Harbour police and small coastguard stations want to look at a contact a few miles out without sending a crew. A start-up is ordering an uncrewed jet boat for them. It runs on petrol, is steered over a satellite link, and carries a radar, forward cameras and a bay for the user's own equipment. Its first boats must be with users this season, so nothing can wait for long-lead tooling.

Two people take the boat to the slip in a closed van and winch it in and out. It is run onto beaches, lives in salt water and sun, and slams through chop at speed. Users service it on the quay with hand tools. A button on deck, or a hung controller, must stop the engine.

The buyer supplies the radar: a dome 520 mm across, 238 mm high and 5.9 kg, held by four M8 on a 160 mm square.

The maker is a small boatyard with a few fitters. Its largest machine table takes 2.5 × 1.5 m.

| Need | Target or limit |
|---|---|
| Volume | 50 a year |
| Room in the van | 3.4 m long, 1.35 m wide, 1.5 m high from the keel |
| Dry mass | at most 250 kg |
| Payload | 80 kg, in a box of 400 × 300 × 250 mm |
| Sprint speed | 50 knots |
| Fuel | 4 hours at full power |
| Supply for electronics | 12 V, 250 W |
| Radar's underside | at least 500 mm above the deck |
| Beaching | nothing lower than the keel |
| Flooded, with full tank and payload | stays afloat |
| Electrics near petrol | ignition-protected to ISO 8846 |
| Build cost; tooling | €35,000 a boat; €80,000 in all |

**Design reasoning**

## What sizes the boat

The van allows 3.4 × 1.35 m, and I take 3.05 × 1.18 m. Four loads settle most sections:

- **Slam:** I take 110 kPa on the bottom at 50 knots.
- **Thrust:** 45 kW at 7,200 rpm is 60 N m. With about 30 kW reaching an 82 mm jet, the water leaves at 22 m/s and pushes with 2.7 kN at a standstill.
- **Radar:** 5 g sideways on 5.9 kg, 0.66 m above the deck, lifts one mast foot with about 360 N.
- **Heat:** 30 K either way.

| Choice | Taken | Rejected, and why |
|---|---|---|
| Hull | polyethylene, 6 mm, 5.7 kg/m² | aluminium, 3 mm: 8.1 kg/m², and the double-curved bow must be pieced together |
| Fuel | U-shaped tank round the engine | tank in the bow: 100 kg of fuel about 1.2 m further forward, a trim change of 1.2 kN m |
| Deck | aluminium, 3 mm, 8.1 kg/m² | polyethylene of equal stiffness: 13 mm, 12 kg/m² |
| Radar support | arch on two feet | central post: it stands on the engine's access lid |

## A hull longer than the table

A one-piece shell won't lie on a 2.5 m table. The hull is therefore two formings, about 2.0 and 1.0 m long, butt-welded together. Each needs only a plug, which suits the tooling limit.

Polyethylene is soft, so welded floors cross the bottom at 80 mm pitch. Over the usual 72 mm gap the skin sees 0.11 × 72² / (2 × 6²) = 8 MPa. Gaps of 92 to 94 mm at the bow and ahead of the transom give 13 to 14 MPa. One floor bridges the seam.

The bow's floors run from chine to chine. With arms 35 to 55 mm deep, they and the skin that bends with them would reach about 20 MPa in a full slam, near polyethylene's yield. Their arms are therefore 50 to 90 mm deep. On the second floor 0.11 × 90 = 9.9 N/mm over 370 mm gives 9.9 × 370² / 14.2 = 95 N m, if the keel holds the arm fast and the chine acts as a hinge. Floor and skin together, with a section modulus of 12 cm³, then see 8 MPa. In a hull warmed by the sun to 60 °C, polyethylene yields at about 12 MPa. The skin between the floors bears up to 14 MPa, but the sea cools it within minutes of launching; until then the boat must run slowly. The floors pass under the bow's foam and displace none. The payload bay's first floor is weaker: outboard of the tray its arms are only about 42 mm deep. There 8.3 N/mm gives about 53 N m, as its deep middle takes the rest, and with a section modulus of 3.7 cm³ that is 14 MPa, too much for a warm floor. At 12 mm thick instead of 8 it would see about 10 MPa; the model still has 8 mm, and this must change before the hull is released. A slam with warm floors is to be tested.

## A rim without moulds

The rim joins hull to deck and curves in plan and height. It divides into 21 segments. Moulds for them would leave under €4,000 each, even with nothing spent on the hull. I print them in nylon. Their 2 mm seams, filled with sealant, let the hull move.

## A metal deck on a plastic hull

Polyethylene moves about 4 mm per metre against aluminium over 30 K. Deck and platform therefore float on foam under shoulder screws, in slots that point at one fixed place on each. The deck's furthest screw moves 5 mm.

## Jet, steering and reverse

The engine drives a 150 mm impeller directly through a double-jaw coupling rated at 190 N m, against a 70 N m peak. Two angular-contact bearings sit in the stator, and one of them takes all the thrust. The jet's 2.5 bar on the 150 mm bore pushes with up to 4.4 kN, a load of 0.57 × 4.4 = 2.5 kN. With a rating near 13 kN that is about 320 hours at a standstill; the life at speed is to be worked out before release.

| Axis | Needed | Available |
|---|---|---|
| Steering, ±22° | 2.7 kN × sin 22° × 90 mm = 91 N m at a standstill, if all the side force acts at the nozzle's lip; at 43 knots a 29 m/s jet, 4.6 kN, asks for 155 N m, to be tested | 1.6 kN actuator on an 82 mm arm: about 110 N m at the worse end; at speed the controller must therefore hold the nozzle to about 15°, which isn't set yet |
| Reverse bucket, 85° | lowered, at a standstill and 3,500 rpm, 0.64 kN × 95 mm = 61 N m | 80 N m |
| Throttle; radar | bought units | 1.5 N m; 0.3 N m |

At full throttle the bucket would need four times as much, so the controller holds the engine to 3,500 rpm while it is down. It must also keep the bucket up until the boat is slow, as the inflow alone would overload it; this rule is still to be written. Both actuators are the same sealed type with a holding brake, and both links are alike.

## Radar over the engine lid

The dome and the van's roof leave room for a mast of 500 to 740 mm, and I choose 560. It needs no hinge. Its folded legs straddle a flush lid of 340 × 530 mm over plugs, filter, coupling and shaft seal.

## Petrol, water and the stop circuit

A blower draws from the bottom of the engine's bilge for four minutes before each start. Its air leaves through louvres behind rubber flaps. The exhaust passes a riser, a water lock and a gooseneck. Two bilge pumps share one always-live fuse.

The generator gives 420 W. That leaves 170 W beyond the electronics for the engine's controller and fuel pump; steering peaks come from the 18 Ah battery. Deck button, controller switch and watchdog lie in series with one relay. When it drops, ignition and actuators go dead. Each lead of the control box has its own gland or plug, and the mast's two cables pass the deck in glands.

## Pieces

| Family | Material | Process, and what it asks |
|---|---|---|
| Hull, stern | HDPE | thermoformed: draft and rounds |
| Floors, bulkheads, pump bay | HDPE | routed: flat outlines |
| Tank | HDPE | rotationally moulded: large rounds, grooves for stiffness |
| Rim, coamings, housings | PA12 | powder-printed: short segments |
| Deck, mast, ride plate, engine cradle | 5052 | laser and brake: straight folds |
| Intake duct | A356 | sand cast: draft, milled faces |
| Stator, venturi, nozzle, bucket | A356 | investment cast: thin walls, machined seats |
| Impeller; shaft | 316 | investment cast; turned |
| Pump housing, seal carrier | 6061 | turned |
| Wear ring, bushes | acetal | turned |
| Gaskets, flaps | NBR, EPDM, foam | cut from sheet |

Engine, coupling, actuators, cameras, terminal, computer, pumps and bearings are bought; the buyer supplies the radar.

## Assembly and service

1. Weld the hull with its floors, bulkheads and pump bay.
2. Fit duct, pump plate, actuators, foam, tank and electronics.
3. Push in the pump with its shaft from aft, add nozzle and bucket, then lower the engine. Shims line it up, and then a half-shell hub closes on the shaft's flats.
4. Fit exhaust and battery, then bolt on the rim. Build the deck on a bench and lower it complete; the platform follows.

With the hub's shell slackened, the pump draws out aft. Hatch, engine lid and two deck plates cover routine work. Changing the engine or tank means lifting the deck.

## Check

| Target | Verdict |
|---|---|
| 50 a year | plugs, printing and sheet work suit it; hours to be tested |
| Van | met: 3.05 × 1.18 × 1.32 m |
| 250 kg dry | budget 185 kg; a piece-by-piece estimate gives 213 kg; to be weighed |
| Payload | box met: hatch opening 466 × 400 mm, about 300 mm high inside; 80 kg in a slam to be tested |
| 50 knots | missed by estimate: 41 to 46 knots; 50 needs an engine of about 58 to 82 kW, if power rises with the cube of speed, and with it a coarser impeller, a stronger steering actuator and perhaps more foam, none of which the model has. Does the buyer want it, though it weighs more and above about 64 kW this tank no longer lasts 4 hours? |
| 4 hours' fuel | about 136 L at 24 L/h (0.4 kg/kWh) is 5.7 h; to be tested |
| 12 V, 250 W | the generator's rated 420 W leaves 170 W for the engine's own needs; to be tested, also at idle |
| Radar 500 mm up | met: 560 mm, on four M8 160 mm apart |
| Nothing below the keel | met: the lowered bucket stays about 10 mm above it |
| Afloat when flooded | 94 L of foam lifts about 90 kg against an estimated 81 kg; to be tested |
| ISO 8846 | isolator and blower are bought protected; the other certificates are to be checked |
| Stop by button or watchdog | to be tested |
| Cost and tooling | not costed; the plugs, printed rim and sheet parts serve it, but the tank's mould and tools for six castings come on top. Quotes must be summed before release |
| First boats this season | not shown; that mould and those tools need delivery dates |
| Winched by two people | M8 bow eye; its pull on the 6 mm skin is to be worked out |
| Salt, sun, beaches | zinc anodes fitted; wear and ageing to be tested |

These weak spots stay open:

- The gooseneck stands only about 175 mm above the loaded waterline, where 300 is usual; the low deck allows no more. It needs a crest some 125 mm higher, under a hood on deck.
- By estimate the boat floats 2° down by the stern when dry, and 1.5° down by the bow with full tank and payload. If it steers badly so in trials, the payload bay must move aft; the 5.6 kg battery is too light to help.

design.py (build123d, millimetres) builds the pieces and their assembly, and ends with product, the parts list, where each made piece names the folder of its shop programs. Its other words: bodies: what moves as one, the first standing still; joins: how the copies of a body hold; joints: a tree, each at 0 in the pose drawn; stops: copies that meet at the end of a range; loops: pins that close a linkage; cables: drawn only; order: each copy with the way it comes from, and how far; show: about six seconds of the product at work; stands: false if it is held, hung or bolted down; yearly: how many are made in a year; spec: the ratings, loads, sizes and flows of such a product; drives: what moves each axis; tools: tool points with their payload. Part 1 of 6:

FILE: design.py
"""Uncrewed jet boat, 3.05 m: formed hull, printed rim, folded deck, radar mast, camera post, inboard engine and waterjet.

x runs to port, y aft, z up from the keel. A corner is (x, y) or (x, y, radius).
"""

import math
from functools import cache

from build123d import *


# ---- Hull lines
WALL = 6
PAD, DEADRISE = 128, 0.40  # half width of the keel flat and slope of the bottom aft
BOW_PAD, BOW_RISE = 20, 0.64
FOREFOOT_Y, FOREFOOT_RUN, STEM_RISE, ENTRY_Y, ENTRY_RUN = -300, 1200, 412, -260, 800
CHINE_R, ROOT_R, KEEL_ROUND = 15, 11, 14
LOW_Z, HIGH_Z = 100, 500  # the two waterlines through which the topsides are ruled, by their control points
LOW_LINE = [(0, -1402), (130, -1307), (305, -1104), (388, -890), (432, -590), (446, -330), (446, -100), (446, 300), (446, 700)]
HIGH_LINE = [(0, -1534), (192, -1343), (350, -1119), (420, -902), (560, -617), (620, -330), (620, -100), (620, 300), (620, 700)]
SEAM_Y = 520  # hull and stern are two formings, welded, so that each fits the router's table
ROOT_GAP = 0.18  # of the weld
SHEER = [(-1600, 430), (-930, 458, 120), (-460, 330, 120), (SEAM_Y, 330)]
STERN_DROP = 2.5  # degrees
NICHE_Y, NICHE_TOP, NICHE_DRAFT = -1400, 326, 8
EYE_Z, EYE_LEGS = 291, 28
VENT_Y, VENT_Z = -1238, 412
TRANSOM_Y, TRANSOM_RAKE, TRANSOM_R = 1330, 8, 30
LIP_X, LIP_LENGTH, LIP_SECTION = 331, 206, (36, 8)  # the sharp edge at which the water leaves each wing
BAY_HALF, BAY_TOP, BAY_Y, BAY_R = 205, 260, 1018, 7  # the pump's bay between the stern's wings is welded up from plate
INTAKE_Y, INTAKE_WIDTH, INTAKE_LENGTH = 760, 156, 340
BULKHEAD_T, FORE_BULKHEAD_Y, MID_BULKHEAD_Y = 8, -900, -260
STRINGER_X, STRINGER_T, STRINGER_TOP, STRINGER_Y = 195, 20, 120, (MID_BULKHEAD_Y + BULKHEAD_T, 960)
# Floors are the ribs across the bottom. At their pitch the skin bears the 110 kPa of a slam at 50 knots with 8 MPa
FLOOR_PITCH, FLOOR_T, WING_FLOOR_T, LIMBER = 80, 8, 6, 20  # the bilge water passes each by a limber hole
FLOOR_Y = [SEAM_Y + FLOOR_PITCH * i for i in range(-9, 10)]  # their middles; one bridges the hull's seam
WING_FLOOR_Y, STERN_FLOOR_Y, WING_FLOOR_TOP = FLOOR_Y[:15], FLOOR_Y[15:], 156
CENTRE_FLOOR_Y, CENTRE_FLOOR_TOP, TANK_FLOOR_Y = FLOOR_Y[:3] + FLOOR_Y[4:10], 46, FLOOR_Y[3]
BAY_FLOOR_Y, BAY_FLOOR_TOP, BAY_FLOOR_ARM = [-825 + FLOOR_PITCH * i for i in range(7)], 190, 42
BOW_FLOOR_Y, BOW_FLOOR_ARMS, BOW_FLOOR_R = (-980, -1060, -1160, -1260), (90, 85, 75, 50), 55  # further apart and shallower as the bottom narrows

# ---- Rim
HALF_BEAM, STERN_Y = 592, 1547
PLAN = [(0, -1599, 187), (382, -1175, 600), (HALF_BEAM, -500, 600), (HALF_BEAM, STERN_Y, 60)]
RIM_INSIDE = [(0, -1506, 125), (318, -1150, 520), (374, -955), (374, -842), (535, -288), (498, 850), (498, 945), (520, 975), (520, 1475, 20)]
RIM_CREST_Y, RIM_LOW_Y, RIM_LOW_Z = -925, -440, 425
PLATFORM_DROP = 3.6  # degrees
RIM_WEB, RIM_FLOOR, RIM_FLOOR_WIDTH, RIM_ROOF = 3, 5, 38, 4
RIM_SEAM = 2  # 30 K moves a segment 0.43 against the hull, under a quarter of the sealant in its seam
FLANGE_INSET, BOLT_INSET = 4, 15
FLANGE_HOLE, FLANGE_BOSS, WIDE_WASHER = 6.6, 14, (5.5, 18, 2)  # the flange is drawn up to bosses under the rim
SKIRT_Y, SKIRT_DROP = -1400, 9
BOW_SEAMS = [(-1448, 46), (-1208, 33)]  # where a seam crosses the outline, and how far it is turned from athwartships
SIDE_SEAMS = [-865, -488, -152, 208, 568, 928, 1288]
RIM_PITCH = 180  # bolts from above and screws from below take turns
RIM_BOLT_Y = [-1280, -1110, -965, -780, -570, -432, *[-272 + RIM_PITCH * i for i in range(10)]]
RIM_SCREW_Y = [-1420, -1350, -1225, -1165, -1038, -895, -838, -710, -640, -515, -352, *[y + RIM_PITCH / 2 for y in RIM_BOLT_Y[6:]]]
STERN_BOLT_X = [32 + RIM_PITCH * i for i in range(3)]
BOW_BOLT_X = 57
LEDGE_X, LEDGE_Y, LEDGE_T, COAMING_SOLE = 470, (896, 926), 12, 13  # the coaming stands on a ledge of each rim

# ---- Deck
DECK_Z, DECK_T = 520, 3
UNDER_DECK = DECK_Z - DECK_T
GASKET_T, GASKET_GAP, GASKET_WIDTH = 5, 3.2, 34  # closed-cell EPDM foam, squeezed by a third
# Deck and platform float on their gaskets under shoulder screws, in slots that point at one fixed place of each
DRIFT, DECK_FIXED_Y, SHOULDER_D, SLOT_WIDTH = 0.004, -290, 6, 6.4  # HDPE against aluminium, 30 K either way
FOLD_X, SHOULDER, FOLD_Y, FOREDECK = 424, 38, -1060, 5
DECK_END, DECK_EDGE_GAP, DECK_TRIM = 900, 2.6, 2  # the sheet is trimmed inside the plan, for room to drift
EDGE_BREAK = 0.4  # routed on the open edges of deck, platform, engine lid, mast and ride plate; it isn't drawn
DECK_PLAN = [(0, -1566, 165), (358, -1165, 560), (414, -960, 150), (414, -850), (430, -790), (567, -290, 12), (530, DECK_END, 6)]
SCREW_INSET, BOW_PITCH, CROSS_PITCH = 19, 72, 83
PLATFORM_HALF, PLATFORM_END, PLATFORM_GAP = 556, 1511, 3
HATCH_Y, HATCH_WIDTH, HATCH_LENGTH, HATCH_R, HATCH_T = -630, 530, 464, 70, 10
HATCH_EDGE = 4
HATCH_LAP, HATCH_GAP, HATCH_SEAL, FRAME_T = 32, 4, (8, 6), 8  # the foam seal is squeezed by a third
STIFFENER_Y, STIFFENER_HALF, STIFFENER_LIP = -7, (222, 186), 11
LATCH_X, LATCH_Y, LATCH_D = 111, -770, 50
HINGE_X, HINGE_Y, HINGE_Z, HATCH_RANGE = 130, -390, 535, 177.9
TRAY_Y, TRAY_HALF, TRAY_DEPTH, TRAY_SCREW_X = -592, 220, 60, 115  # tilted, it passes the hatch
BEAM_Y, BEAM_LENGTH, BEAM_LEG = [-30, 100, 700], 820, 30
POD_X, POD_Y, POD_SIDE, POD_HEIGHT = 328, -827, 76, 30
HOOD_X, HOOD_Y, HOOD_WIDTH, HOOD_LENGTH, HOOD_HEIGHT = -342, -518, 106, 156, 70
AIR_D, AIR_Z = 60, 380
LIGHT_X, LIGHT_Y = 351, -650
FILLER_Y, FILLER_SCREW_R = -129, 62
FILLER_DROP, FILLER_TAIL = 50, 85  # its outlet points at the tank's neck
FILL_HOSE, FILL_HOSE_LAP, CLIP_WIDTH = (38, 46), 40, 12
STOP_AT, SOCKET_AT = (233, -109), (86, 780)
PORT_X, PORT_Y, PORT_D = 330, 1100, 203  # hand holes to battery, isolator, fuses, plugs and hose clips
GLAND_AT = [(-175, 755), (-140, 755)]
ENGINE_LID_Y, ENGINE_LID, ENGINE_LID_GAP = 415, (340, 530, 40), 1  # flush under the mast's arch
LID_FRAME_T, LID_FRAME_LAP, LID_LEDGE, LID_SCREW_INSET = 5, 15, 24, 8
LID_SEAL, LID_GROOVE = (14.5, 7), 3.6  # the seal's inset and width; its groove squeezes it by 28 %

# ---- Mast and camera
MAST_T, MAST_FOOT_X, MAST_INNER_X, MAST_KNEE, MAST_HEIGHT = 4, 237, 56, 191, 560
MAST_FOOT_Y, MAST_KNEE_Y, MAST_TOP_Y = (165, 655), (257, 657), (425, 765)
MAST_FLANGE, MAST_BOLT_OUT, MAST_BOLT_Y = 46, 28, [200, 340, 480, 620]
FRONT_LENGTH, WINDOW, WINDOW_FIRST, WINDOW_PITCH = 386, (70, 74, 22), 87, 108
RADOME_Y, RADOME_R, RADOME_SEAM, RADOME_HEIGHT, RADOME_BOLTS = 603, 260, 86, 238, 160
RADOME_WELLS, RADOME_WELL_R, RADOME_WELL_D = 4, 243, 16
LAMP_Y, LAMP_Z, LAMP_SIZE = 346, 1036, (168, 50)
POST_Y, POST_D, POST_WALL, POST_LENGTH = -1155, 48, 4, 230
FOOT_D, FOOT_T, FOOT_SOCKET, FOOT_FLOOR, KNOB_Z = 126, 10, 52, 8, 38
POST_SEAL_Z = 20
FLAG_Y, FLAG_EYES = 725, [(695, 365), (706, 402)]  # y and height of its eyelets on the starboard side
COLLAR_D, COLLAR_HEIGHT, COLLAR_SOCKET = 58, 28, 18
CAMERA_SIZE, CAMERA_DEPTH, CAMERA_AHEAD, FACE_T = (126, 72, 16), 100, 58, 4
LENS_D, LENS_APART = 40, 58

# ---- Waterjet. Its frame: origin on the shaft at the outside of the pump wall, x to starboard, y up, z aft
PUMP_WALL_Y, SHAFT_Z, SHAFT_DROP = 1020, 115, 3
BORE, TIP_GAP, PUMP_BOLTS = 150, 0.25, 132
PUMP_WALL_T = 8  # its land for the gasket is milled to the thickness of the skin
DUCT_RAMP, DUCT_BEND_R, DUCT_FLANGE, SPIGOT_D = 30, 200, 18, 162
BED_T, BED_GAP, BED_GRIP = 4, 3.2, 0.3  # gaskets of intake and pump; they hug the metal spacers that set their squeeze to a fifth
GRATE_T, RECESS_GAP, RECESS_SLOPE = 6, 2, 30  # the grate lies flush in a recess of the keel
GRATE_WINDOW, GRATE_BAR_X, GRATE_BAR = [(52, 150), (73, 108)], (15, 45), (320, 26, 170)  # a bar's length, its depth, and how long it is so deep
DUCT_BASE, DUCT_BASE_T, DUCT_DRAFT = (216, 564, 958), 11, 1.5  # width, from and to
TUBE_D, TUBE_BORE, TUBE_END = 46, 26, -310  # the stern tube
TUBE_FLANGE, TUBE_PILOT, CARRIER_BOLTS, CARRIER_FLANGE = (80, 52, 14), (34, 12), (62, 30), (82, 8)
TUBE_LEAD, TUBE_LEAD_LENGTH, TUBE_LEAD_R = 18, 3, 1  # the lead-in for the carrier's O-ring by ISO 3601-2, in degrees, with both its edges rounded
PLATE_T, SPIGOT, HOUSING_D, HOUSING_END, RING_D = 10, 3, 174, 99, 158
RING_SCREW_Z, ANODE_AT, ANODE_T, BUTTON_ANODE, DRAIN_AT = 26, (-128, -15), 12, (24, 10), (-116, -62)
STATOR_Z, VENTURI_Z, STATOR_D, HUB_D, HUB_END = 95, 165, 166, 66, 152
VANES, VANE_Z, VANE_CAMBER, VANE_T = 6, (99, 149), 20, 4
IMPELLER_Z, IMPELLER_END, NOSE_D = 18, 92, 40
BLADES, BLADE_Z, BLADE_SWEEP, BLADE_RISE = 3, 47, 112, 35  # takes 45 kW at 7200 rpm and 50 knots; 2.7 kN at a standstill
BLADE_T, BLADE_EDGE, VANE_EDGE = (5.8, 2.8), 1, 1.5  # a blade at its root and tip; both ends of blades and vanes are thinned to an edge
BLADE_FULLNESS, VANE_FULLNESS = (0, 0.45, 0.78, 0.95, 1, 0.97, 0.83, 0.52, 0), (0, 0.75, 1, 0.75, 0)  # from edge to edge
BEARING_Z, BEARING_7204, BEARING_6004 = 116, (20, 30.8, 47, 14), (20, 27, 42, 12)  # bore, inner ring, outside, width
SEAL_WIDTH, HUB_SEAL, SHAFT_SEAL, ROD_SEAL = 7, (28, 40), (24, 35), (20, 30)  # in DIN 3760 seats
SLEEVE_SEAL_Z = 100  # an O-ring 17 x 1.5 shuts the way under the sleeve
SHAFT_D, JOURNAL_D, SHAFT_FRONT, SHAFT_STEP, SHAFT_AFT = 22, 20, -389, -315, 160
SHAFT_FLATS, FLATS_LENGTH, SHAFT_THREAD = 16, 23, (16, 1.5)
KEY_W, KEY_Z, KEY_LENGTH, KEY_DEPTH, KEYWAY_R = 6, 55, 40, 3.5, 12.8  # DIN 6885 A
CARRIER_Z, COUPLING_Z, ENGINE_Z, ENGINE_LENGTH = -364, -516, -520, 450
SEAL_SLEEVE_LENGTH, SEAL_LEAD, WEEP_LENGTH, WEEP_D = 27, 15, 10, 6  # the sleeve's lead-in in degrees, and the drained room ahead of the seals
JET_D, EAR_T, STEER_Z, PIVOT_Y, STEER_ARM, STEER_RANGE = 82, 12, 300, 56, 82, 22
PIVOT_STOCK, PIVOT_LAND = 1, 12  # the faces that set the nozzle's end play are milled out of this stock, so far from its pivot
BUCKET_Z, BUCKET_ARM, BUCKET_RANGE, CRANK_BOSS, YOKE_HALF, YOKE_T = 358, 70, 85, 6, 104, 6
SCOOP_CENTRE, SCOOP_R, SCOOP_T, SCOOP_ARC = (68, -16), 62, 5, (-75, 90)  # aft and up from the pivot when lowered
BUSH_D, BUSH_FLANGE, MEMBER_T, PLAY = 14, 3.5, 8, 0.25  # every pivot: an ISO 7379 screw 10 x 12 in a flanged bush
LINK_LENGTH, ROD_D, ROD_FLAT, STEER_ROD_X, BUCKET_ROD_Y, NOSE_BOLTS = 230, 20, 6, 120, 60, 36
UNION_Y, TAPPING_Z, WATER_BORE = 112, 131, 11  # cooling water from the stator through the pump wall, 50 L/min
RIDE_Z, RIDE_T, RIDE_GAP, RIDE_Y, RIDE_BOLT_Z = 6, 8, 0.3, (1052, 1296), 60  # the gap is filled with bedding
SUMP_Y, MOUNT_X, MOUNT_Y, MOUNT_HEIGHT, MOUNT_Z = -85, 245, -37, 40, (-939, -539)
MOUNT_D, SHIM_T, MOUNT_SLOT = 54, 2, 4  # shims, and slots in the cradle, line the crank up with the shaft once both are in
SHIM_TURN = 30  # each shim slides out aslant, past the cradle's web
CRADLE_WEB_Y, CRADLE_WEB_T, CRADLE_WEB_DEPTH = 180, 8, (38, 22)  # from the cradle's middle; depth under the sump and over the stringers
CRADLE_WEB_KNEE, CRADLE_WEB_GAP = 150, 7  # half width of its bottom, and its room to the stringers
CRADLE_WINDOW, CRADLE_WAIST, CRADLE_ARM = (144, 256, 20), 90, 68  # under the sump; half width between the arms; an arm's width
PLENUM, MANIFOLD, THROTTLE_BORE, THROTTLE_RANGE = (175, 175), (-190, 175), 46, 85

# ---- Fuel, power and electronics
# The tank is a U round the engine, so that the fuel's weight lies near the boat's centre of gravity. It has room to swell by 2.5 %
TANK_WALL, TANK_R, TANK_Z, TANK_HALF, TANK_CHINE = 4, 24, (160, 420), 482, (436, 256)  # half width of its bottom, foot of its upright side
TANK_SUMP, WELL_HALF, WING_END = (125, 50), 290, 830  # half width and height of the sump's bottom
RIB_R, RIB_DEPTH, RIB_ROUND, RIB_X, RIB_Y, RIB_PITCH = 30, 6, 14, (80, 260), (130, 290, 450, 610), 210  # grooves that stiffen its flat walls
TANK_HEAD_AT, TANK_HEAD_D, TANK_NECK_X, TANK_NECK_D = (115, -90), 90, -288, 40
TANK_FLANGE, TANK_SEAL, TANK_SEAL_GAP = (132, 12), (102, 2.5), 2  # the flange's inserts stand proud, and set the seal's squeeze to a fifth
PAD_T, PAD_GAP, SADDLE_X, SADDLE_LENGTH = 20, 15, 345, 130
SADDLE_Y = WING_FLOOR_Y[:13:2]
STRAP_X, STRAP_WIDTH, STRAP_T, STRAP_SLOT, STRAP_SLOT_Z = 345, 35, 1.5, (46, 10), 124
SHELF_X, SHELF_Y, SHELF_SIZE, SHELF_T, SHELF_SCREWS = 330, 1070, (232, 390), 2, 212
BATTERY_SIZE, BATTERY_Y, ISOLATOR_Y, FUSES_Y = (181, 167, 77), 997, 1149, 1227
BILGE_OUTLET_X, BILGE_OUTLET_Z = (-262, -420), 250
# Exhaust: up a riser, down to the water lock, over a gooseneck and out by a flap. Both crests stand as high as the deck allows
EXHAUST_TAIL, EXHAUST_HOSE, EXHAUST_Z = 45, 52, 235
RISER_D, RISER_R, RISER_RISE, RISER_FALL, RISER_FLANGE = 56, 45, 65, 45, (96, 60, 8)
MUFFLER_X, MUFFLER_Y, MUFFLER_Z, MUFFLER_SIZE, MUFFLER_STUB = 308, 1120, 246, (150, 280), 36
GOOSENECK_Y, GOOSENECK_Z, GOOSENECK_R = 866, 412, 44  # the centre of its bend
EXHAUST_X = MUFFLER_X + MUFFLER_STUB + 2 * GOOSENECK_R
BLOWER_Y, BLOWER_Z, BLOWER_TILT, VENT_FOOT_Y, VENT_FOOT_Z = 838, 462, 30, 580, 85  # it draws from the bottom of the bilge
NOTCH_X, NOTCH_Z = (-130, 110), 400  # in the mid bulkhead, for the air, the deck's leads and a hand
BOX_X, BOX_Z, BOX_SIZE, BOX_DEPTH, BOX_WALL, DAMPER = 250, 402, (240, 150), 90, 3, 20
COMPUTER_X = -250
BOARD_SIZE, BOARD_HOLES, BOARD_X, BOARD_Z = (130, 100), (120, 90), -38, 10
BOARD_PLUGS = {"supply": (-44, -36), "engine": (-44, -12), "computer": (-44, 12), "stop": (-44, 34), "blower": (2, -36), "lamp": (22, -36), "side lights": (42, -36)}
BOARD_PLUGS |= {"motor driver": (54, -12), "potentiometers": (54, 8), "autopilot": (54, 28)}
TERMINAL_Y = 1230
# With the foam in the bow and the sides, these blocks keep the flooded boat afloat with a full tank and its payload
FOAM_BLOCKS = {"Fore foam": (160, 260, 160), "Cross foam": (450, 70, 270), "Deck foam": (135, 560, 60)}  # width, length, height
FOAM_BLOCKS |= {"Platform foam": (390, 280, 90), "Stern foam": (1020, 190, 70), "Bay foam": (300, 66, 100)}
FORE_FOAM_TOP, CROSS_FOAM_Y, CROSS_FOAM_TOP, DECK_FOAM_X, PLATFORM_FOAM_Y, STERN_FOAM_Y = 438, -850, 462, 352, 1138, 1375
FOAM_DENSITY, FOAM_PUNCH = 20, (20, 60)  # g/L; the holes over the terminal's screws and over its plug


# ================================================================ Features

CUT, KEEP = Mode.SUBTRACT, Mode.INTERSECT
FLIP = Rot(180, 0, 0)
SIDES = (-1, 1)  # starboard, port


def sin(degrees):
    return math.sin(math.radians(degrees))


def cos(degrees):
    return math.cos(math.radians(degrees))


def tan(degrees):
    return math.tan(math.radians(degrees))


def facing(origin, out, across=None):
    """A place whose z points along out."""
    return Location(Plane(origin, x_dir=across, z_dir=out))


def way(place):
    return place.z_axis.direction


def grid(across, along, z=0):
    """The four corners of a bolt pattern."""
    return [Pos(i * across / 2, j * along / 2, z) for i in SIDES for j in SIDES]


def ring(radius, count, z=0, start=0):
    return [Rot(0, 0, start + 360 * i / count) * Pos(radius, 0, z) for i in range(count)]


def on(frames, places):
    """Each of the places on each of the frames."""
    frames, places = ([p] if isinstance(p, Location) else p for p in (frames, places))
    return [frame * place for frame in frames for place in places]


def behind(places, grip):
    """Where the nuts sit, at the far side of a grip."""
    return on(places, Pos(0, 0, -grip) * FLIP)


def raised(places, height):
    return on(places, Pos(0, 0, height))


def symmetric(half):
    """A list of corners on the +x side, closed by its mirror image."""
    return [*half, *[(-c[0], *c[1:]) for c in reversed(half) if c[0]]]


def outline(*corners, inset=0):
    """A polygon with rounded corners, as a face."""
    area = sum(a[0] * b[1] - a[1] * b[0] for a, b in zip(corners, corners[1:] + corners[:1]))
    with BuildSketch() as sketch:
        Polygon(*[c[:2] for c in (corners if area > 0 else corners[::-1])], align=None)
        for x, y, *radius in corners:
            if radius and radius[0]:
                fillet(sketch.vertices().sort_by_distance((x, y, 0))[0], radius[0])
        if inset:
            offset(amount=-inset, kind=Kind.INTERSECTION)
    return sketch.face()


def panel(width, length, radius=0, x=0, y=0):
    with BuildSketch() as sketch, Locations((x, y)):
        RectangleRounded(width, length, radius) if radius else Rectangle(width, length)
    return sketch.face()


def prism(face, start, end, plane=Plane.XY, mode=Mode.ADD):
    """Extrudes a face between two offsets of a plane."""
    return extrude(plane.offset(start) * face, amount=end - start, dir=plane.z_dir, mode=mode)


def block(x, y, z, mode=Mode.ADD):
    """A box between limits."""
    with Locations([tuple(sum(v) / 2 for v in (x, y, z))]):
        Box(*(abs(b - a) for a, b in (x, y, z)), mode=mode)


def rod(d, start, end, places=(Location(),), mode=Mode.ADD):
    """Cylinders along the z of each place."""
    with Locations(on(places, Pos(0, 0, (start + end) / 2))):
        Cylinder(d / 2, abs(end - start), mode=mode)


def drill(d, depth, places, above=0):
    rod(d, -depth, above, places, CUT)


def countersink(places, d=6.6, head=13.6):
    with Locations(on(places, Pos(0, 0, -(head - d) / 4))):
        Cone(d / 2, head / 2, (head - d) / 2, mode=CUT)


def hexagon(across, start, end, mode=Mode.ADD):
    with BuildSketch(Plane.XY.offset(start)) as sketch:
        RegularPolygon(across / 2, 6, major_radius=False)
    extrude(sketch.sketch, amount=end - start, mode=mode)


def lathe(*profile, mode=Mode.ADD):
    """Revolves corners (r, z) about z."""
    return revolve(Plane.XZ * outline(*profile), Axis.Z, mode=mode)


def turned(outside, inside=()):
    """A turned piece from its two profiles, each in order of rising z."""
    with BuildPart() as piece:
        lathe(*outside, *(inside[::-1] or [(0, outside[-1][1]), (0, outside[0][1])]))
    return piece.part


def normals_at_edges(solid):
    faces = {}
    for face in solid.faces():
        for edge in face.edges():
            faces.setdefault(edge, []).append(face)
    return [(edge, *[face.normal_at(edge @ 0.5) for face in pair]) for edge, pair in faces.items() if len(pair) == 2]


def creases(solid):
    """The edges at which two faces meet at an angle."""
    return [edge for edge, a, b in normals_at_edges(solid) if a.get_angle(b) > 8]


def inside_corners(part):
    return [edge for edge, a, b in normals_at_edges(part) if a.get_angle(b) > 20 and part.solid().is_inside(edge @ 0.5 + (a - b).normalized() * 0.05)]


class Sheet:
    """Sheet on z = 0 and its bends, innermost first: (way outward, distance of the sharp corner, angle, up if positive).
    Sizes are measured along the underside to these sharp corners."""

    def __init__(self, thick, radius, *bends):
        self.thick, self.radius, self.bends = thick, radius, [(Vector(out), corner, angle) for out, corner, angle in bends]
        self.k = 0.38 if radius <= thick else 0.43

    def allowance(self, angle):
        return math.radians(abs(angle)) * (self.radius + self.k * self.thick)

    def flat(self, x, y, *radius):
        """Where a point lies in the blank."""
        point = Vector(x, y)
        for out, corner, angle in self.bends:
            past = Vector(x, y).dot(out) - corner
            deduction = 2 * (self.radius + self.thick * (angle > 0)) * tan(abs(angle) / 2) - self.allowance(angle)
            point -= out * deduction * (0.5 if abs(past) < 1e-6 else past > 0)
        return (point.X, point.Y, *radius)

    def at(self, x, y, z=0):
        """Where a point lies in the folded piece."""
        place = Location()
        for out, corner, angle in self.bends:
            if Vector(x, y).dot(out) > corner:
                place = place * Pos(out * corner) * Location((0, 0, 0), (out.Y, -out.X, 0), angle) * Pos(-out * corner)
        return place * Pos(x, y, z)

    def outline(self, *corners, inset=0):
        return outline(*[self.flat(*c) for c in corners], inset=inset)

    def pierce(self, d, points):
        with Locations([self.flat(*p) for p in points]):
            Circle(d / 2, mode=CUT)

    def fold(self, blank):
        rest, done, t = blank, [], self.thick
        for out, corner, angle in reversed(self.bends):
            a, level = self.allowance(angle), t + self.radius if angle > 0 else -self.radius
            line = Plane(self.flat(*tuple(out * corner)[:2]), x_dir=out, z_dir=(0, 0, 1)).location

            def swung(share):
                return line * Pos(-a / 2, 0, level) * Rot(0, -angle * share, 0) * Pos(a / 2 - a * share, 0, -level)

            move = swung(1) * line.inverse()
            done = [(c, move * s if c.dot(out) > corner else s) for c, s in done]
            done += [(out * corner, move * Solid.extrude(f, (0, 0, t))) for f in rest.intersect(line * panel(4000, 8000, x=2000 + a / 2)).faces()]
            for strip in rest.intersect(line * panel(a, 8000)).faces():
                corners = [Vector(v) for v in (line.inverse() * strip).vertices()]
                ends = [[f(c.Y for c in corners if abs(c.X - u) < 1e-4) for f in (min, max)] for u in (-a / 2, a / 2)]
                cuts = []
                for share in (0, 0.25, 0.5, 0.75, 1):
                    lo, hi, u = *(p + (q - p) * share for p, q in zip(*ends)), a * (share - 0.5)
                    cuts.append(swung(share) * Wire.make_polygon([(u, lo, 0), (u, hi, 0), (u, hi, t), (u, lo, t)]))
                square = math.dist(*ends) < 1e-4
                hinge = Axis((line * Pos(-a / 2, 0, level)).position, Vector(out.Y, -out.X) * math.copysign(1, angle))
                done.append((out * corner, Solid.revolve(Face(cuts[0]), abs(angle), hinge) if square else Solid.make_loft(cuts)))
            rest = Sketch(rest.intersect(line * panel(4000, 8000, x=-2000 - a / 2)).faces())
        first, *others = [Solid.extrude(f, (0, 0, t)) for f in rest.faces()] + [s for _, s in done]
        return first.fuse(*others, tol=1e-4)


def folded(sheet, blank):
    with BuildPart() as piece:
        add(sheet.fold(blank))
    return piece.part


def both_ways(*bends):
    """The same bends (corner, angle) on the +x and -x side."""
    return [((side, 0), corner, angle) for side in SIDES for corner, angle in bends]


# ================================================================ Frames and hole patterns

JET = facing((0, PUMP_WALL_Y, SHAFT_Z), (0, cos(SHAFT_DROP), -sin(SHAFT_DROP)), (-1, 0, 0))
PLATFORM = Pos(0, SEAM_Y, RIM_LOW_Z) * Rot(-PLATFORM_DROP, 0, 0) * Pos(0, -SEAM_Y, -DECK_T)
DECK_BENDS = [*both_ways((FOLD_X, -SHOULDER)), ((0, -1), -FOLD_Y, -FOREDECK)]
DECK = Sheet(DECK_T, 6, *DECK_BENDS)
SHEER_LINE = [*SHEER, (1600, SHEER[-1][1] - (1600 - SEAM_Y) * tan(STERN_DROP))]


def on_deck(x, y):
    return Pos(0, 0, UNDER_DECK) * DECK.at(x, y, DECK_T)


def under_deck(x, y, down=0):
    return on_deck(x, y) * Pos(0, 0, -DECK_T - down) * FLIP


def on_sheer(x, y):
    (y0, z0, *_), (y1, z1, *_) = next(pair for pair in zip(SHEER_LINE, SHEER_LINE[1:]) if y < pair[1][0])
    return facing((x, y, z0 + (z1 - z0) * (y - y0) / (y1 - y0)), (0, z0 - z1, y1 - y0), (1, 0, 0))


def on_transom(x, z):
    return facing((x, TRANSOM_Y + z * tan(TRANSOM_RAKE), z), (0, cos(TRANSOM_RAKE), -sin(TRANSOM_RAKE)))


def on_bulkhead(x, z, y=MID_BULKHEAD_Y):
    """On a bulkhead's forward face; x and y of the place lie to port and up."""
    return facing((x, y, z), (0, -1, 0), (1, 0, 0))


@cache
def plan(inset=0):
    return outline(*symmetric(PLAN), inset=inset)


def crossing(face, origin, direction):
    """Where a line from the inside leaves a face's outline."""
    hits = [p for e in face.outer_wire().edges() for p in e.find_intersection_points(Axis(origin, direction))]
    return max(hits, key=lambda p: p.dot(Vector(direction)))


def spaced(a, b, count):
    return [tuple(p + (q - p) * i / (count - 1) for p, q in zip(a, b)) for i in range(count)]


def mirrored(points):
    return [(side * x, y) for side in SIDES for x, y in points]


def unrolled(x, y, *radius):
    """A point of the deck's plan, measured along its slopes."""
    return (x + max(x - FOLD_X, 0) * (1 / cos(SHOULDER) - 1), y - max(FOLD_Y - y, 0) * (1 / cos(FOREDECK) - 1), *radius)


DECK_OUTLINE = symmetric([unrolled(*c) for c in DECK_PLAN])
CROSS_X = [CROSS_PITCH * (i + 0.5) for i in range(6)]


def deck_screw_points():
    row = outline(*DECK_OUTLINE, inset=SCREW_INSET)
    bow = Wire(row.outer_wire().edges().filter_by(lambda e: (e @ 0.5).Y < -880))
    runs = [24 + BOW_PITCH * i for i in range(7)] + [540, 625, 710, 780]
    fore = [(abs(p.X), p.Y) for p in (bow.position_at(0.5 + run / bow.length) for run in runs)]
    first, corner, last = (tuple(crossing(row, (0, y, 0), (1, 0, 0)))[:2] for y in (-670, -287, DECK_END - SCREW_INSET - 1))
    aft = [(x, last[1]) for x in (*CROSS_X[:5], 470)]
    return mirrored([*fore, (FOLD_X - 22, -815), *spaced(first, corner, 8)[:-1], *spaced(corner, last, 14), *aft])


def flange_points(ys, xs, origin, direction):
    """On the flange's row of holes: at stations of the side, across the stern, and where one line leaves it."""
    row = plan(BOLT_INSET)
    side = [crossing(row, origin, direction), *[crossing(row, (0, y, 0), (1, 0, 0)) for y in ys]]
    return mirrored([(p.X, p.Y) for p in side] + [(x, STERN_Y - BOLT_INSET) for x in xs])


def drift_slots(points, fixed_y, width=SLOT_WIDTH):
    """Cuts slots that point at the fixed place, and are as long as the drift there asks."""
    for x, y in points:
        with Locations(Pos(x, y) * Rot(0, 0, math.degrees(math.atan2(y - fixed_y, x)))):
            SlotCenterToCenter(math.ceil(2 * DRIFT * math.hypot(x, y - fixed_y)), width, mode=CUT)


DECK_SCREW_POINTS = deck_screw_points()
DECK_SCREWS = [on_deck(*p) for p in DECK_SCREW_POINTS]
PLATFORM_ROWS = (DECK_END + 1 + SCREW_INSET, PLATFORM_END - SCREW_INSET)
PLATFORM_FIXED_Y = sum(PLATFORM_ROWS) / 2
PLATFORM_POINTS = mirrored([*[(x, y) for x in CROSS_X for y in PLATFORM_ROWS], *spaced((PLATFORM_HALF - SCREW_INSET, 950), (PLATFORM_HALF - SCREW_INSET, 1475), 7)])
PLATFORM_SCREWS = on(PLATFORM, [Pos(x, y, DECK_T) for x, y in PLATFORM_POINTS])
RIM_INSERTS = on(DECK_SCREWS + PLATFORM_SCREWS, Pos(0, 0, -DECK_T - GASKET_GAP))
RIM_BOLTS = [on_sheer(*p) for p in flange_points(RIM_BOLT_Y, STERN_BOLT_X, (BOW_BOLT_X, 0, 0), (0, -1, 0))]
RIM_SCREWS = [on_sheer(*p) for p in flange_points(RIM_SCREW_Y, [x + RIM_PITCH / 2 for x in STERN_BOLT_X], (0, STERN_Y - HALF_BEAM, 0), (1, 1, 0))]
RIM_SCREWS += [on_sheer(0, plan(BOLT_INSET).bounding_box().min.Y)]
FLANGE_HOLES = RIM_BOLTS + RIM_SCREWS
BOLT_SEAT = GASKET_GAP + 8

# Fittings through the hull: thread, bore, flange
VENT_FITTING, BILGE_FITTING, EXHAUST_FITTING = (16, 8, 22), (24, 15, 38), (52, 40, 72)
VENT_TAIL, VENT_HOSE = VENT_FITTING[1] + 5, 19  # tank head, trap and skin fitting all take a 13 hose
EXHAUST_OUTLET, BILGE_OUTLETS = on_transom(EXHAUST_X, EXHAUST_Z), [on_transom(x, BILGE_OUTLET_Z) for x in BILGE_OUTLET_X]
NICHE_FOOT, NICHE_SIZE = 150, (104, 156, 38)
BOW_EYE = facing((0, NICHE_Y + NICHE_SIZE[1] / 2 - (EYE_Z - NICHE_FOOT) * tan(NICHE_DRAFT), EYE_Z), (0, -cos(NICHE_DRAFT), -sin(NICHE_DRAFT)), (1, 0, 0))
EYE_HOLES = [Pos(0, side * EYE_LEGS / 2, 0) for side in SIDES]

# Pump
SPACER_LENGTH, SPACER_M6, SPACER_M8 = WALL + BED_GAP, (6.5, 10), (8.5, 12)  # no screw of the jet bears on plastic
DUCT_SEAT, PLATE_Z = GRATE_T + SPACER_LENGTH, BED_GAP + PLATE_T  # the duct's underside and the pump plate's after face
UNDER_KEEL = Pos(0, INTAKE_Y, 0) * FLIP
GRATE_HOLES = [*[Pos(side * 95, 70 * i - 175, 0) for side in SIDES for i in range(6)], *[Pos(side * 62, end * 185, 0) for side in SIDES for end in SIDES]]
DUCT_SCREWS = on(UNDER_KEEL, GRATE_HOLES)
PUMP_HOLES = grid(PUMP_BOLTS, PUMP_BOLTS)
STAND_OFF = PLAY + BUSH_FLANGE  # from a pivot's seat to the member that turns on it
CHEEK_X = YOKE_HALF + STAND_OFF
BUCKET_ROD_X = -(CHEEK_X + CRANK_BOSS + 2 * MEMBER_T + 2 * STAND_OFF + ROD_FLAT)
STEER_NOSE, BUCKET_NOSE = Pos(STEER_ROD_X, 0, 0) * Rot(0, 0, 180), Pos(BUCKET_ROD_X, BUCKET_ROD_Y, 0) * Rot(0, 0, -90)  # each rod's flat faces its +y
NOSES = [STEER_NOSE, BUCKET_NOSE]
NOSE_HOLES = on(NOSES, grid(NOSE_BOLTS, NOSE_BOLTS))
UNION, DRAIN, UNION_D = Pos(0, UNION_Y, 0), Pos(*DRAIN_AT, 0), 16
RIDE_BOLT_Y = [RIDE_Y[0] + 12 + 73 * i for i in range(4)]
RIDE_BOLTS = [facing((side * (BAY_HALF + WALL), y, RIDE_BOLT_Z), (side, 0, 0)) for side in SIDES for y in RIDE_BOLT_Y]

# Deck fittings
POST = on_deck(0, POST_Y)
HATCH = on_deck(0, HATCH_Y) * Pos(0, 0, HATCH_GAP)
HATCH_OPENING = (HATCH_WIDTH - 2 * HATCH_LAP, HATCH_LENGTH - 2 * HATCH_LAP, HATCH_R - HATCH_LAP)
LATCHES = [Pos(side * LATCH_X, LATCH_Y, DECK_Z + HATCH_GAP + HATCH_T) for side in SIDES]
HINGES = [Pos(side * HINGE_X, HINGE_Y, HINGE_Z) for side in SIDES]
LEAF_T = 2.5
FIXED_LEAF_HOLES = [Pos(side * 16, 18, DECK_Z + LEAF_T - HINGE_Z) for side in SIDES]
MOVING_LEAF_HOLES = [Pos(side * 14, -52, DECK_Z + HATCH_GAP + HATCH_T + LEAF_T - HINGE_Z) for side in SIDES]
PODS = [on_deck(side * POD_X, POD_Y) for side in SIDES]
POD_HOLES = grid(52, 52)
HOOD = on_deck(HOOD_X, HOOD_Y)
HOOD_HOLES = grid(80, 120)
FOOT_HOLES = ring(50, 4)
FILLER = on_deck(0, FILLER_Y)
FILLER_HOLES = ring(FILLER_SCREW_R, 6, start=20)
SIDE_LIGHTS = [on_deck(side * LIGHT_X, LIGHT_Y) for side in SIDES]
MAST_BOLTS = [on_deck(side * (MAST_FOOT_X + MAST_BOLT_OUT), y) for side in SIDES for y in MAST_BOLT_Y]
PORTS = [PLATFORM * Pos(side * PORT_X, PORT_Y, DECK_T) for side in SIDES]
PORT_HOLES = ring(PORT_D / 2 + 18, 6)
TERMINAL = PLATFORM * Pos(0, TERMINAL_Y, DECK_T)
TERMINAL_HOLES = grid(200, 160)


# ================================================================ Hull


def bottom_height(x, y):
    s = min(max((ENTRY_Y - y) / ENTRY_RUN, 0), 1)
    ease = s * s * (3 - 2 * s)
    pad, rise = PAD + (BOW_PAD - PAD) * ease, DEADRISE + (BOW_RISE - DEADRISE) * ease
    return STEM_RISE * max((FOREFOOT_Y - y) / FOREFOOT_RUN, 0) ** 3.3 + max(x - pad, 0) * rise


def bottom_lines(y, wall):
    """Height of the keel, half width of its flat and slope of the bottom at a station, a wall inside the skin."""

    def height(x):
        slopes = bottom_height(x + 0.5, y) - bottom_height(x - 0.5, y), bottom_height(x, y + 0.5) - bottom_height(x, y - 0.5)
        return bottom_height(x, y) + wall * math.hypot(1, *slopes)

    keel, rise = height(1), (height(300) - height(135)) / 165
    return keel, 135 - (height(135) - keel) / rise, rise


def station(y, wall):
    keel, pad, rise = bottom_lines(y, wall)
    flat, bilge, edge = (pad - KEEL_ROUND, keel), (pad + KEEL_ROUND, keel + KEEL_ROUND * rise), (700, keel + (700 - pad) * rise)
    with BuildLine(Plane.XZ.offset(-y)) as section:
        Line((-flat[0], keel), flat)
        Bezier(flat, (pad, keel), bilge)
        Polyline(*symmetric([bilge, edge, (700, 1000)]))
        Bezier((-bilge[0], bilge[1]), (-pad, keel), (-flat[0], keel))
    return section.wire()


@cache
def topsides(wall):
    """The solid between the two sides, a wall inside the skin."""
    rails = []
    for z in (-10, HIGH_Z + 5):
        share = (z - LOW_Z) / (HIGH_Z - LOW_Z)
        half = [(a[0] + (b[0] - a[0]) * share, a[1] + (b[1] - a[1]) * share, z) for a, b in zip(LOW_LINE, HIGH_LINE)]
        poles = [(-x, y, z) for x, y, z in half[:0:-1]] + half
        rails.append(Edge.make_bspline(poles, [0] * 3 + list(range(len(poles) - 2)) + [len(poles) - 3] * 3, 3))
    skin, steps, waterlines = Face.make_surface_from_curves(*rails), [i / 56 for i in range(57)], []
    for v in (0, 1):
        normals = [skin.normal_at(u, v) for u in steps]
        points = [skin.position_at(u, v) + Vector(n.X, n.Y) * math.copysign(wall / (1 - n.Z**2), n.Z) for u, n in zip(steps, normals)]
        waterlines.append(Wire([Edge.make_spline(points, parameters=steps), Edge.make_line(points[-1], points[0])]))
    return Solid.make_loft(waterlines, ruled=True)


def on_topsides(y, z, wall=0, side=1):
    point, normal = max(topsides(wall).faces(), key=lambda f: f.area).find_intersection_points(Axis((side * 800, y, z), (-side, 0, 0)))[0]
    return facing(point, normal)


def above_sheer(up, top=700, line=SHEER_LINE):
    """The side view of all that lies higher than the sheer, raised by up."""
    slopes, corners = [math.degrees(math.atan2(b[1] - a[1], b[0] - a[0])) for a, b in zip(line, line[1:])], []
    for (y, z, *radius), before, after in zip(line, [slopes[0], *slopes], [*slopes, slopes[-1]]):
        mean, reach = (before + after) / 2, up / cos((after - before) / 2)
        corners.append((y - reach * sin(mean), z + reach * cos(mean), *[r - up * math.copysign(1, after - before) for r in radius]))
    return outline(*corners, (corners[-1][0], top), (corners[0][0], top))


@cache
def hull_body(wall):
    """The hull as a solid on a base that follows the sheer: its skin, or a wall inside it the plug that it is formed over."""
    end = SEAM_Y + 35 + wall
    with BuildPart() as body:
        add(Solid.make_loft([station(y, wall) for y in range(-1500, 701, 100)]))
        add(topsides(wall), mode=KEEP)
        block((-900, 900), (-1700, end), (-50, 900), KEEP)
        fillet([e for e in creases(body.part) if (e @ 0.5).Z < HIGH_Z and (e @ 0.5).Y < end - 1], CHINE_R - wall)
        with BuildSketch(Plane.XY.offset(NICHE_FOOT)), Locations((0, NICHE_Y)):
            RectangleRounded(NICHE_SIZE[0] + 2 * wall, NICHE_SIZE[1] + 2 * wall, NICHE_SIZE[2] + wall)
        niche = extrude(amount=NICHE_TOP - NICHE_FOOT + wall, taper=NICHE_DRAFT, mode=Mode.PRIVATE)
        add(niche.fillet(12 + wall, niche.edges().group_by(Axis.Z)[-1]), mode=CUT)
        fillet([e for e in creases(body.part) if (e @ 0.5 - BOW_EYE.position).length < 130], 12 - wall)
        prism(above_sheer(wall - WALL, HIGH_Z + 20 + wall, [*SHEER[:-1], (end, SHEER[-1][1])]), -645 - wall, 645 + wall, Plane.YZ)
        fillet([e for e in creases(body.part) if abs((e @ 0.5).X) < 625 and -1590 < (e @ 0.5).Y < end - 1], ROOT_R + wall)
    return body.part


def vent_place():
    return on_topsides(VENT_Y, VENT_Z, side=-1)


@cache
def make_hull():
    skin, plug, vent = hull_body(0), hull_body(WALL), vent_place()
    with BuildPart() as hull:
        add(skin)
        prism(plan(FLANGE_INSET) & panel(2000, 3000, y=SEAM_Y - 1500), -10, HIGH_Z, mode=KEEP)
        add(plug, mode=CUT)
        drill(FLANGE_HOLE, 10, [p for p in FLANGE_HOLES if p.position.Y < SEAM_Y], 2)
        drill(8.5, 10, on(BOW_EYE, EYE_HOLES), 2)
        drill(VENT_FITTING[0] + 0.5, 10, [vent], 2)
    return hull.part


def side_x(z, wall):
    """Half beam of the parallel after body at a height."""
    flare = (HIGH_LINE[-1][0] - LOW_LINE[-1][0]) / (HIGH_Z - LOW_Z)
    return LOW_LINE[-1][0] + (z - LOW_Z) * flare - wall * math.hypot(1, flare)


def grate_plan(grown=0):
    width, start, end = DUCT_BASE
    return panel(width + 2 * grown, end - start + 2 * grown, 12 + grown, y=(start + end) / 2)


@cache
def stern_body(wall):
    """The stern as a solid on its base. It has no deep pocket, which would draw the sheet thin."""
    start, top = SEAM_Y - 30 - wall, 400
    keel, pad, rise = bottom_lines(SEAM_Y, wall)
    round_r = (KEEL_ROUND + 0.5) / math.tan(math.atan(DEADRISE) / 2) - wall
    with BuildPart() as body:
        prism(outline(*symmetric([(side_x(-10, wall), -10), (side_x(top, wall), top)])), -start, -1500, Plane.XZ)
        prism(panel(2000, 2000), -wall, 400, Plane(on_transom(0, 0)), CUT)
        fillet([e for e in creases(body.part) if abs((e % 0.5).Z) > 0.8 and (e @ 0.5).Y > 1200], TRANSOM_R - wall)
        prism(outline(*symmetric([(pad, keel, round_r), (700, keel + (700 - pad) * rise), (700, 600)])), -400, -1600, Plane.XZ, KEEP)
        fillet([e for e in creases(body.part) if (e @ 0.5).Z < 200 and (e @ 0.5).Y > start + 1], CHINE_R - wall)
        prism(panel(1260 + 2 * wall, 1200, y=500), wall - WALL, 150, Plane(on_sheer(0, SEAM_Y + 1)))
        block((-900, 900), (start, 1580 + wall), (-50, top + 5 + wall), KEEP)
        fillet([e for e in creases(body.part) if abs((e @ 0.5).X) < 600 and start + 1 < (e @ 0.5).Y < 1500], ROOT_R + wall)
        roof, gap = GRATE_T + wall, RECESS_GAP + wall * tan(RECESS_SLOPE / 2)
        recess = extrude(Pos(0, 0, wall - 2) * grate_plan(gap + (GRATE_T + 2) / tan(RECESS_SLOPE)), GRATE_T + 2, taper=90 - RECESS_SLOPE, mode=Mode.PRIVATE)
        add(recess.fillet(WALL + wall, recess.edges().group_by(Axis.Z)[-1]), mode=CUT)
        fillet([e for e in creases(body.part) if (e @ 0.5).Z < roof and start + 1 < (e @ 0.5).Y < PUMP_WALL_Y], CHINE_R - wall)
    return body.part


FIT = 0.1  # between plates that are welded


@cache
def make_stern():
    skin, plug = stern_body(0), stern_body(WALL)
    with BuildPart() as stern:
        add(skin)
        prism(plan(FLANGE_INSET) & panel(2000, 3000, y=SEAM_Y + ROOT_GAP + 1500), -10, 380, mode=KEEP)
        add(plug, mode=CUT)
        prism(panel(INTAKE_WIDTH, INTAKE_LENGTH, 20, y=INTAKE_Y), 0, DUCT_SEAT, mode=CUT)
        with BuildPart(mode=CUT):
            prism(panel(2 * BAY_HALF, 400, BAY_R, y=BAY_Y + 200), -10, BAY_TOP)  # slot for the pump's bay
            prism(panel(2 * BAY_HALF, 2 * BAY_TOP, BAY_R), -STERN_Y, -BAY_Y, Plane.XZ, KEEP)
        drill(FLANGE_HOLE, 10, [p for p in FLANGE_HOLES if p.position.Y > SEAM_Y], 2)
        for d, places in stern_holes():
            drill(d, 8, places, 2)
    return stern.part


def stern_holes():
    """Diameter and places, on the outside, of the plain holes in keel and transom."""
    return [(SPACER_M6[1] + 0.5, raised(DUCT_SCREWS, -GRATE_T)), (EXHAUST_FITTING[0] + 1, [EXHAUST_OUTLET]), (BILGE_FITTING[0] + 0.5, BILGE_OUTLETS)]


PUMP_WALL_FACE = PUMP_WALL_T - WALL


def pump_land():
    return offset(Face(pump_plate_outline().outer_wire()), 2, mode=Mode.PRIVATE).face()

def make_pump_wall():
    """It stands on the stern's bottom, square to the shaft."""
    keel, pad, rise = bottom_lines(SEAM_Y, WALL + FIT)
    half, lean = BAY_HALF + WALL, sin(SHAFT_DROP)
    low, bilge = ((z - SHAFT_Z + PUMP_WALL_FACE * lean) / cos(SHAFT_DROP) for z in (keel, keel + (half - pad) * rise))
    top = (BAY_TOP - FIT - SHAFT_Z - WALL * lean) / cos(SHAFT_DROP)
    with BuildPart() as wall:
        prism(outline(*symmetric([(pad, low, 76), (half, bilge), (half, top)])), -WALL, PUMP_WALL_FACE)
        prism(pump_land(), 0, PUMP_WALL_FACE, mode=CUT)
        drill(SPIGOT_D + 2, WALL, [Location()])
        for d, places in ((SPACER_M6[1], NOSE_HOLES), (SPACER_M8[1], PUMP_HOLES), (UNION_D, [UNION]), (BILGE_FITTING[0], [DRAIN])):
            drill(d + 0.5, WALL, places)
        drill(ROD_D + 2, WALL, NOSES)
    return wall.part


def bay_ends(z):
    """How far the pump wall and the inside of the transom lie aft of the jet's origin at a height."""
    return (z - SHAFT_Z) * tan(SHAFT_DROP) + PUMP_WALL_FACE + FIT, on_transom(0, z).position.Y - (WALL + FIT) / cos(TRANSOM_RAKE) - PUMP_WALL_Y


def make_bay_side():
    """It stands on the rising bottom, and the wedge under it is the weld's groove; x runs aft and y up."""
    keel, pad, rise = bottom_lines(SEAM_Y, WALL + FIT)
    low, top = keel + (BAY_HALF + WALL - pad) * rise, BAY_TOP - FIT
    (foot, heel), (head, back) = bay_ends(low), bay_ends(top)
    with BuildPart() as side:
        prism(outline((foot, low), (heel, low, CHINE_R), (back, top), (head, top)), -WALL, 0)
        drill(6.6, WALL, [Pos(y - PUMP_WALL_Y, RIDE_BOLT_Z) for y in RIDE_BOLT_Y])
    return side.part


def make_bay_roof():
    start, end = bay_ends(BAY_TOP)
    with BuildPart() as roof:
        block((-BAY_HALF - WALL, BAY_HALF + WALL), (start - PUMP_WALL_T, end), (-WALL, 0))
    return roof.part


def on_trailing_edge(side):
    """Where a wing's bottom meets the transom: x runs along that edge, y up the transom, z aft."""
    inner, middle = (on_transom(side * x, bottom_height(x, TRANSOM_Y)) for x in (LIP_X - 1, LIP_X))
    return facing(middle.position, way(middle), (inner.position - middle.position) * side)


def make_transom_lip():
    """The weld fills the round ahead of it, and is planed flush with the bottom."""
    with BuildPart() as lip:
        block((-LIP_LENGTH / 2, LIP_LENGTH / 2), (0, LIP_SECTION[0]), (0, LIP_SECTION[1]))
    return lip.part


def bilge_lines(y, z):
    """The hull's inside at a station: the edge of the keel flat, the chine, and the side at a height."""
    keel, pad, rise = bottom_lines(y, WALL + 0.1)
    low, high = (on_topsides(y, z - down, WALL + 0.1).position for down in (100, 0))
    flare = (high.X - low.X) / 100
    chine = (high.X + (keel - pad * rise - z) * flare) / (1 - rise * flare)
    return [(pad, keel, 76), (chine, keel + (chine - pad) * rise, CHINE_R - WALL + 2), (high.X, z)]


def bulkhead_outline(y, top_x, step_z):
    """The hull's inside at a station and above it the room between the rims."""
    top = UNDER_DECK - 3
    shoulder = [(top_x, top - (top_x - FOLD_X + 2) * tan(SHOULDER)), (FOLD_X - 2, top)] if top_x > FOLD_X else [(top_x, top)]
    return outline(*symmetric([*bilge_lines(y, step_z), (top_x, step_z, 6), *shoulder]))


def limber(y):
    """A half-round hole on the keel."""
    return Pos(0, bottom_lines(y, WALL)[0])


BOX_HOLES, COMPUTER_HOLES, BLOWER_HOLES = grid(160, 100), grid(140, 132), grid(74, 74)
BILGE_PUMP_HOLES, TRAP_HOLES, VENT_FOOT_HOLES = ([Pos(side * x, 0, 0) for side in SIDES] for x in (26, 30, 44))
LOOM_HOLES = [(435, 452), (-420, 455)]
FOAM_HOLES = {FORE_BULKHEAD_Y: [Pos(side * 100, 400) for side in SIDES], MID_BULKHEAD_Y: [Pos(side * x, 275) for side in SIDES for x in (290, 420)]}
FORE_PUMP_AT, TRAP_AT, TRAP_RISE = Pos(0, 72), Pos(-306, 455), 22
BRACKET_T, BRACKET_RISE, BRACKET_HALF = 4, 200, 24
BRACKET_HOLES = [Pos(side * 14, BRACKET_RISE) for side in SIDES]
BULKHEAD_NUTS = on(Pos(COMPUTER_X, BOX_Z + 10), COMPUTER_HOLES) + on(FORE_PUMP_AT, BRACKET_HOLES)
BOW_LOOM_HOLES = [Pos(-240, 485), TRAP_AT * Pos(0, TRAP_RISE)]
FORE_LIGHTENING = [(160, 100, 280), (110, 258, 350)]  # diameter, x and z


def make_fore_bulkhead():
    section = bulkhead_outline(FORE_BULKHEAD_Y, 350, 428)
    with BuildPart() as bulkhead:
        prism(section, -BULKHEAD_T, 0)
        drill(6.6, BULKHEAD_T, FOAM_HOLES[FORE_BULKHEAD_Y])
        drill(5.5, BULKHEAD_T, on(TRAP_AT, TRAP_HOLES))
        drill(26, BULKHEAD_T, BOW_LOOM_HOLES)
        for d, x, z in FORE_LIGHTENING:
            drill(d, BULKHEAD_T, [Pos(side * x, z) for side in SIDES])
        drill(1.5 * LIMBER, BULKHEAD_T, [limber(FORE_BULKHEAD_Y)])
    return bulkhead.part


def make_mid_bulkhead():
    """Tight up to its notch, so that neither petrol nor its vapour runs forward; each side of it has a bilge pump."""
    section = bulkhead_outline(MID_BULKHEAD_Y, 490, 310)
    with BuildPart() as bulkhead:
        prism(section, -BULKHEAD_T, 0)
        prism(panel(NOTCH_X[1] - NOTCH_X[0], 200, 20, sum(NOTCH_X) / 2, NOTCH_Z + 100), -BULKHEAD_T, 0, mode=CUT)
        drill(6.6, BULKHEAD_T, FOAM_HOLES[MID_BULKHEAD_Y])
        drill(5.5, BULKHEAD_T, on(Pos(BOX_X, BOX_Z), BOX_HOLES))
        drill(BLIND_NUTS[5][0], BULKHEAD_T, BULKHEAD_NUTS)
        drill(50, BULKHEAD_T, [Pos(*p) for p in LOOM_HOLES])
    return bulkhead.part


def on_floor_top(xs, top):
    """Places on a floor's upper edge."""
    return [facing((x, top, -FLOOR_T / 2), (0, 1, 0)) for x in xs]


FLOOR_PILOT = (2.8, 25)
BAY_FLOOR_HOLES = (58, 170, 265)  # each takes half of the depth there
WING_FLOOR_HOLE = (40, 275, 111)  # diameter, x and z, half way up the floor
TRAY_FLOOR_Y = BAY_FLOOR_Y[1:-1]
TRAY_PILOTS = on_floor_top([side * TRAY_SCREW_X for side in SIDES], BAY_FLOOR_TOP)
SHELF_PILOTS = on_floor_top([SHELF_X + side * SHELF_SCREWS / 2 for side in SIDES], WING_FLOOR_TOP)


def bay_floor_outline(number):
    """From chine to chine, flat under the payload tray."""
    y = BAY_FLOOR_Y[number - 1] - FLOOR_T / 2
    flat, chine, _ = bilge_lines(y, 320)
    top = max(chine[1] + BAY_FLOOR_ARM, BAY_FLOOR_TOP + 10)
    side = on_topsides(y, top, WALL + 0.1).position.X
    with BuildSketch() as sketch:
        add(outline(*symmetric([flat, chine, (side, top), (TRAY_HALF + 8, BAY_FLOOR_TOP, 20)])))
        with Locations(limber(y)):
            Circle(0.75 * LIMBER, mode=CUT)
        for x in BAY_FLOOR_HOLES:
            depth = BAY_FLOOR_TOP - WALL - bottom_height(x, y)
            if depth > 70:
                with Locations([(side * x, BAY_FLOOR_TOP - depth / 2) for side in SIDES]):
                    Circle(5 * round(depth / 20), mode=CUT)
    return sketch.face()


def make_bay_floor(number):
    section = bay_floor_outline(number)
    with BuildPart() as floor:
        prism(section, -FLOOR_T, 0)
        if BAY_FLOOR_Y[number - 1] in TRAY_FLOOR_Y:
            drill(*FLOOR_PILOT, TRAY_PILOTS)
    return floor.part


def bow_floor_outline(number):
    """A vee from chine to chine, twice as deep over the keel as in its arms."""
    y, arm = BOW_FLOOR_Y[number - 1] - FLOOR_T / 2, BOW_FLOOR_ARMS[number - 1]
    (pad, keel, _), chine, _ = bilge_lines(y, 380)
    top = chine[1] + arm
    side = on_topsides(y, top, WALL + FIT).position.X
    with BuildSketch() as sketch:
        add(outline(*symmetric([(pad, keel, BOW_FLOOR_R), chine, (side, top), (pad + arm / BOW_RISE, keel + 2 * arm, BOW_FLOOR_R)])))
        with Locations(limber(y)):
            Circle(LIMBER / 2, mode=CUT)
    return sketch.face()


def make_bow_floor(number):
    """Its forward face fits the hull, and the wedge under its edge is the weld's groove."""
    section = bow_floor_outline(number)
    with BuildPart() as floor:
        prism(section, -FLOOR_T, 0)
    return floor.part
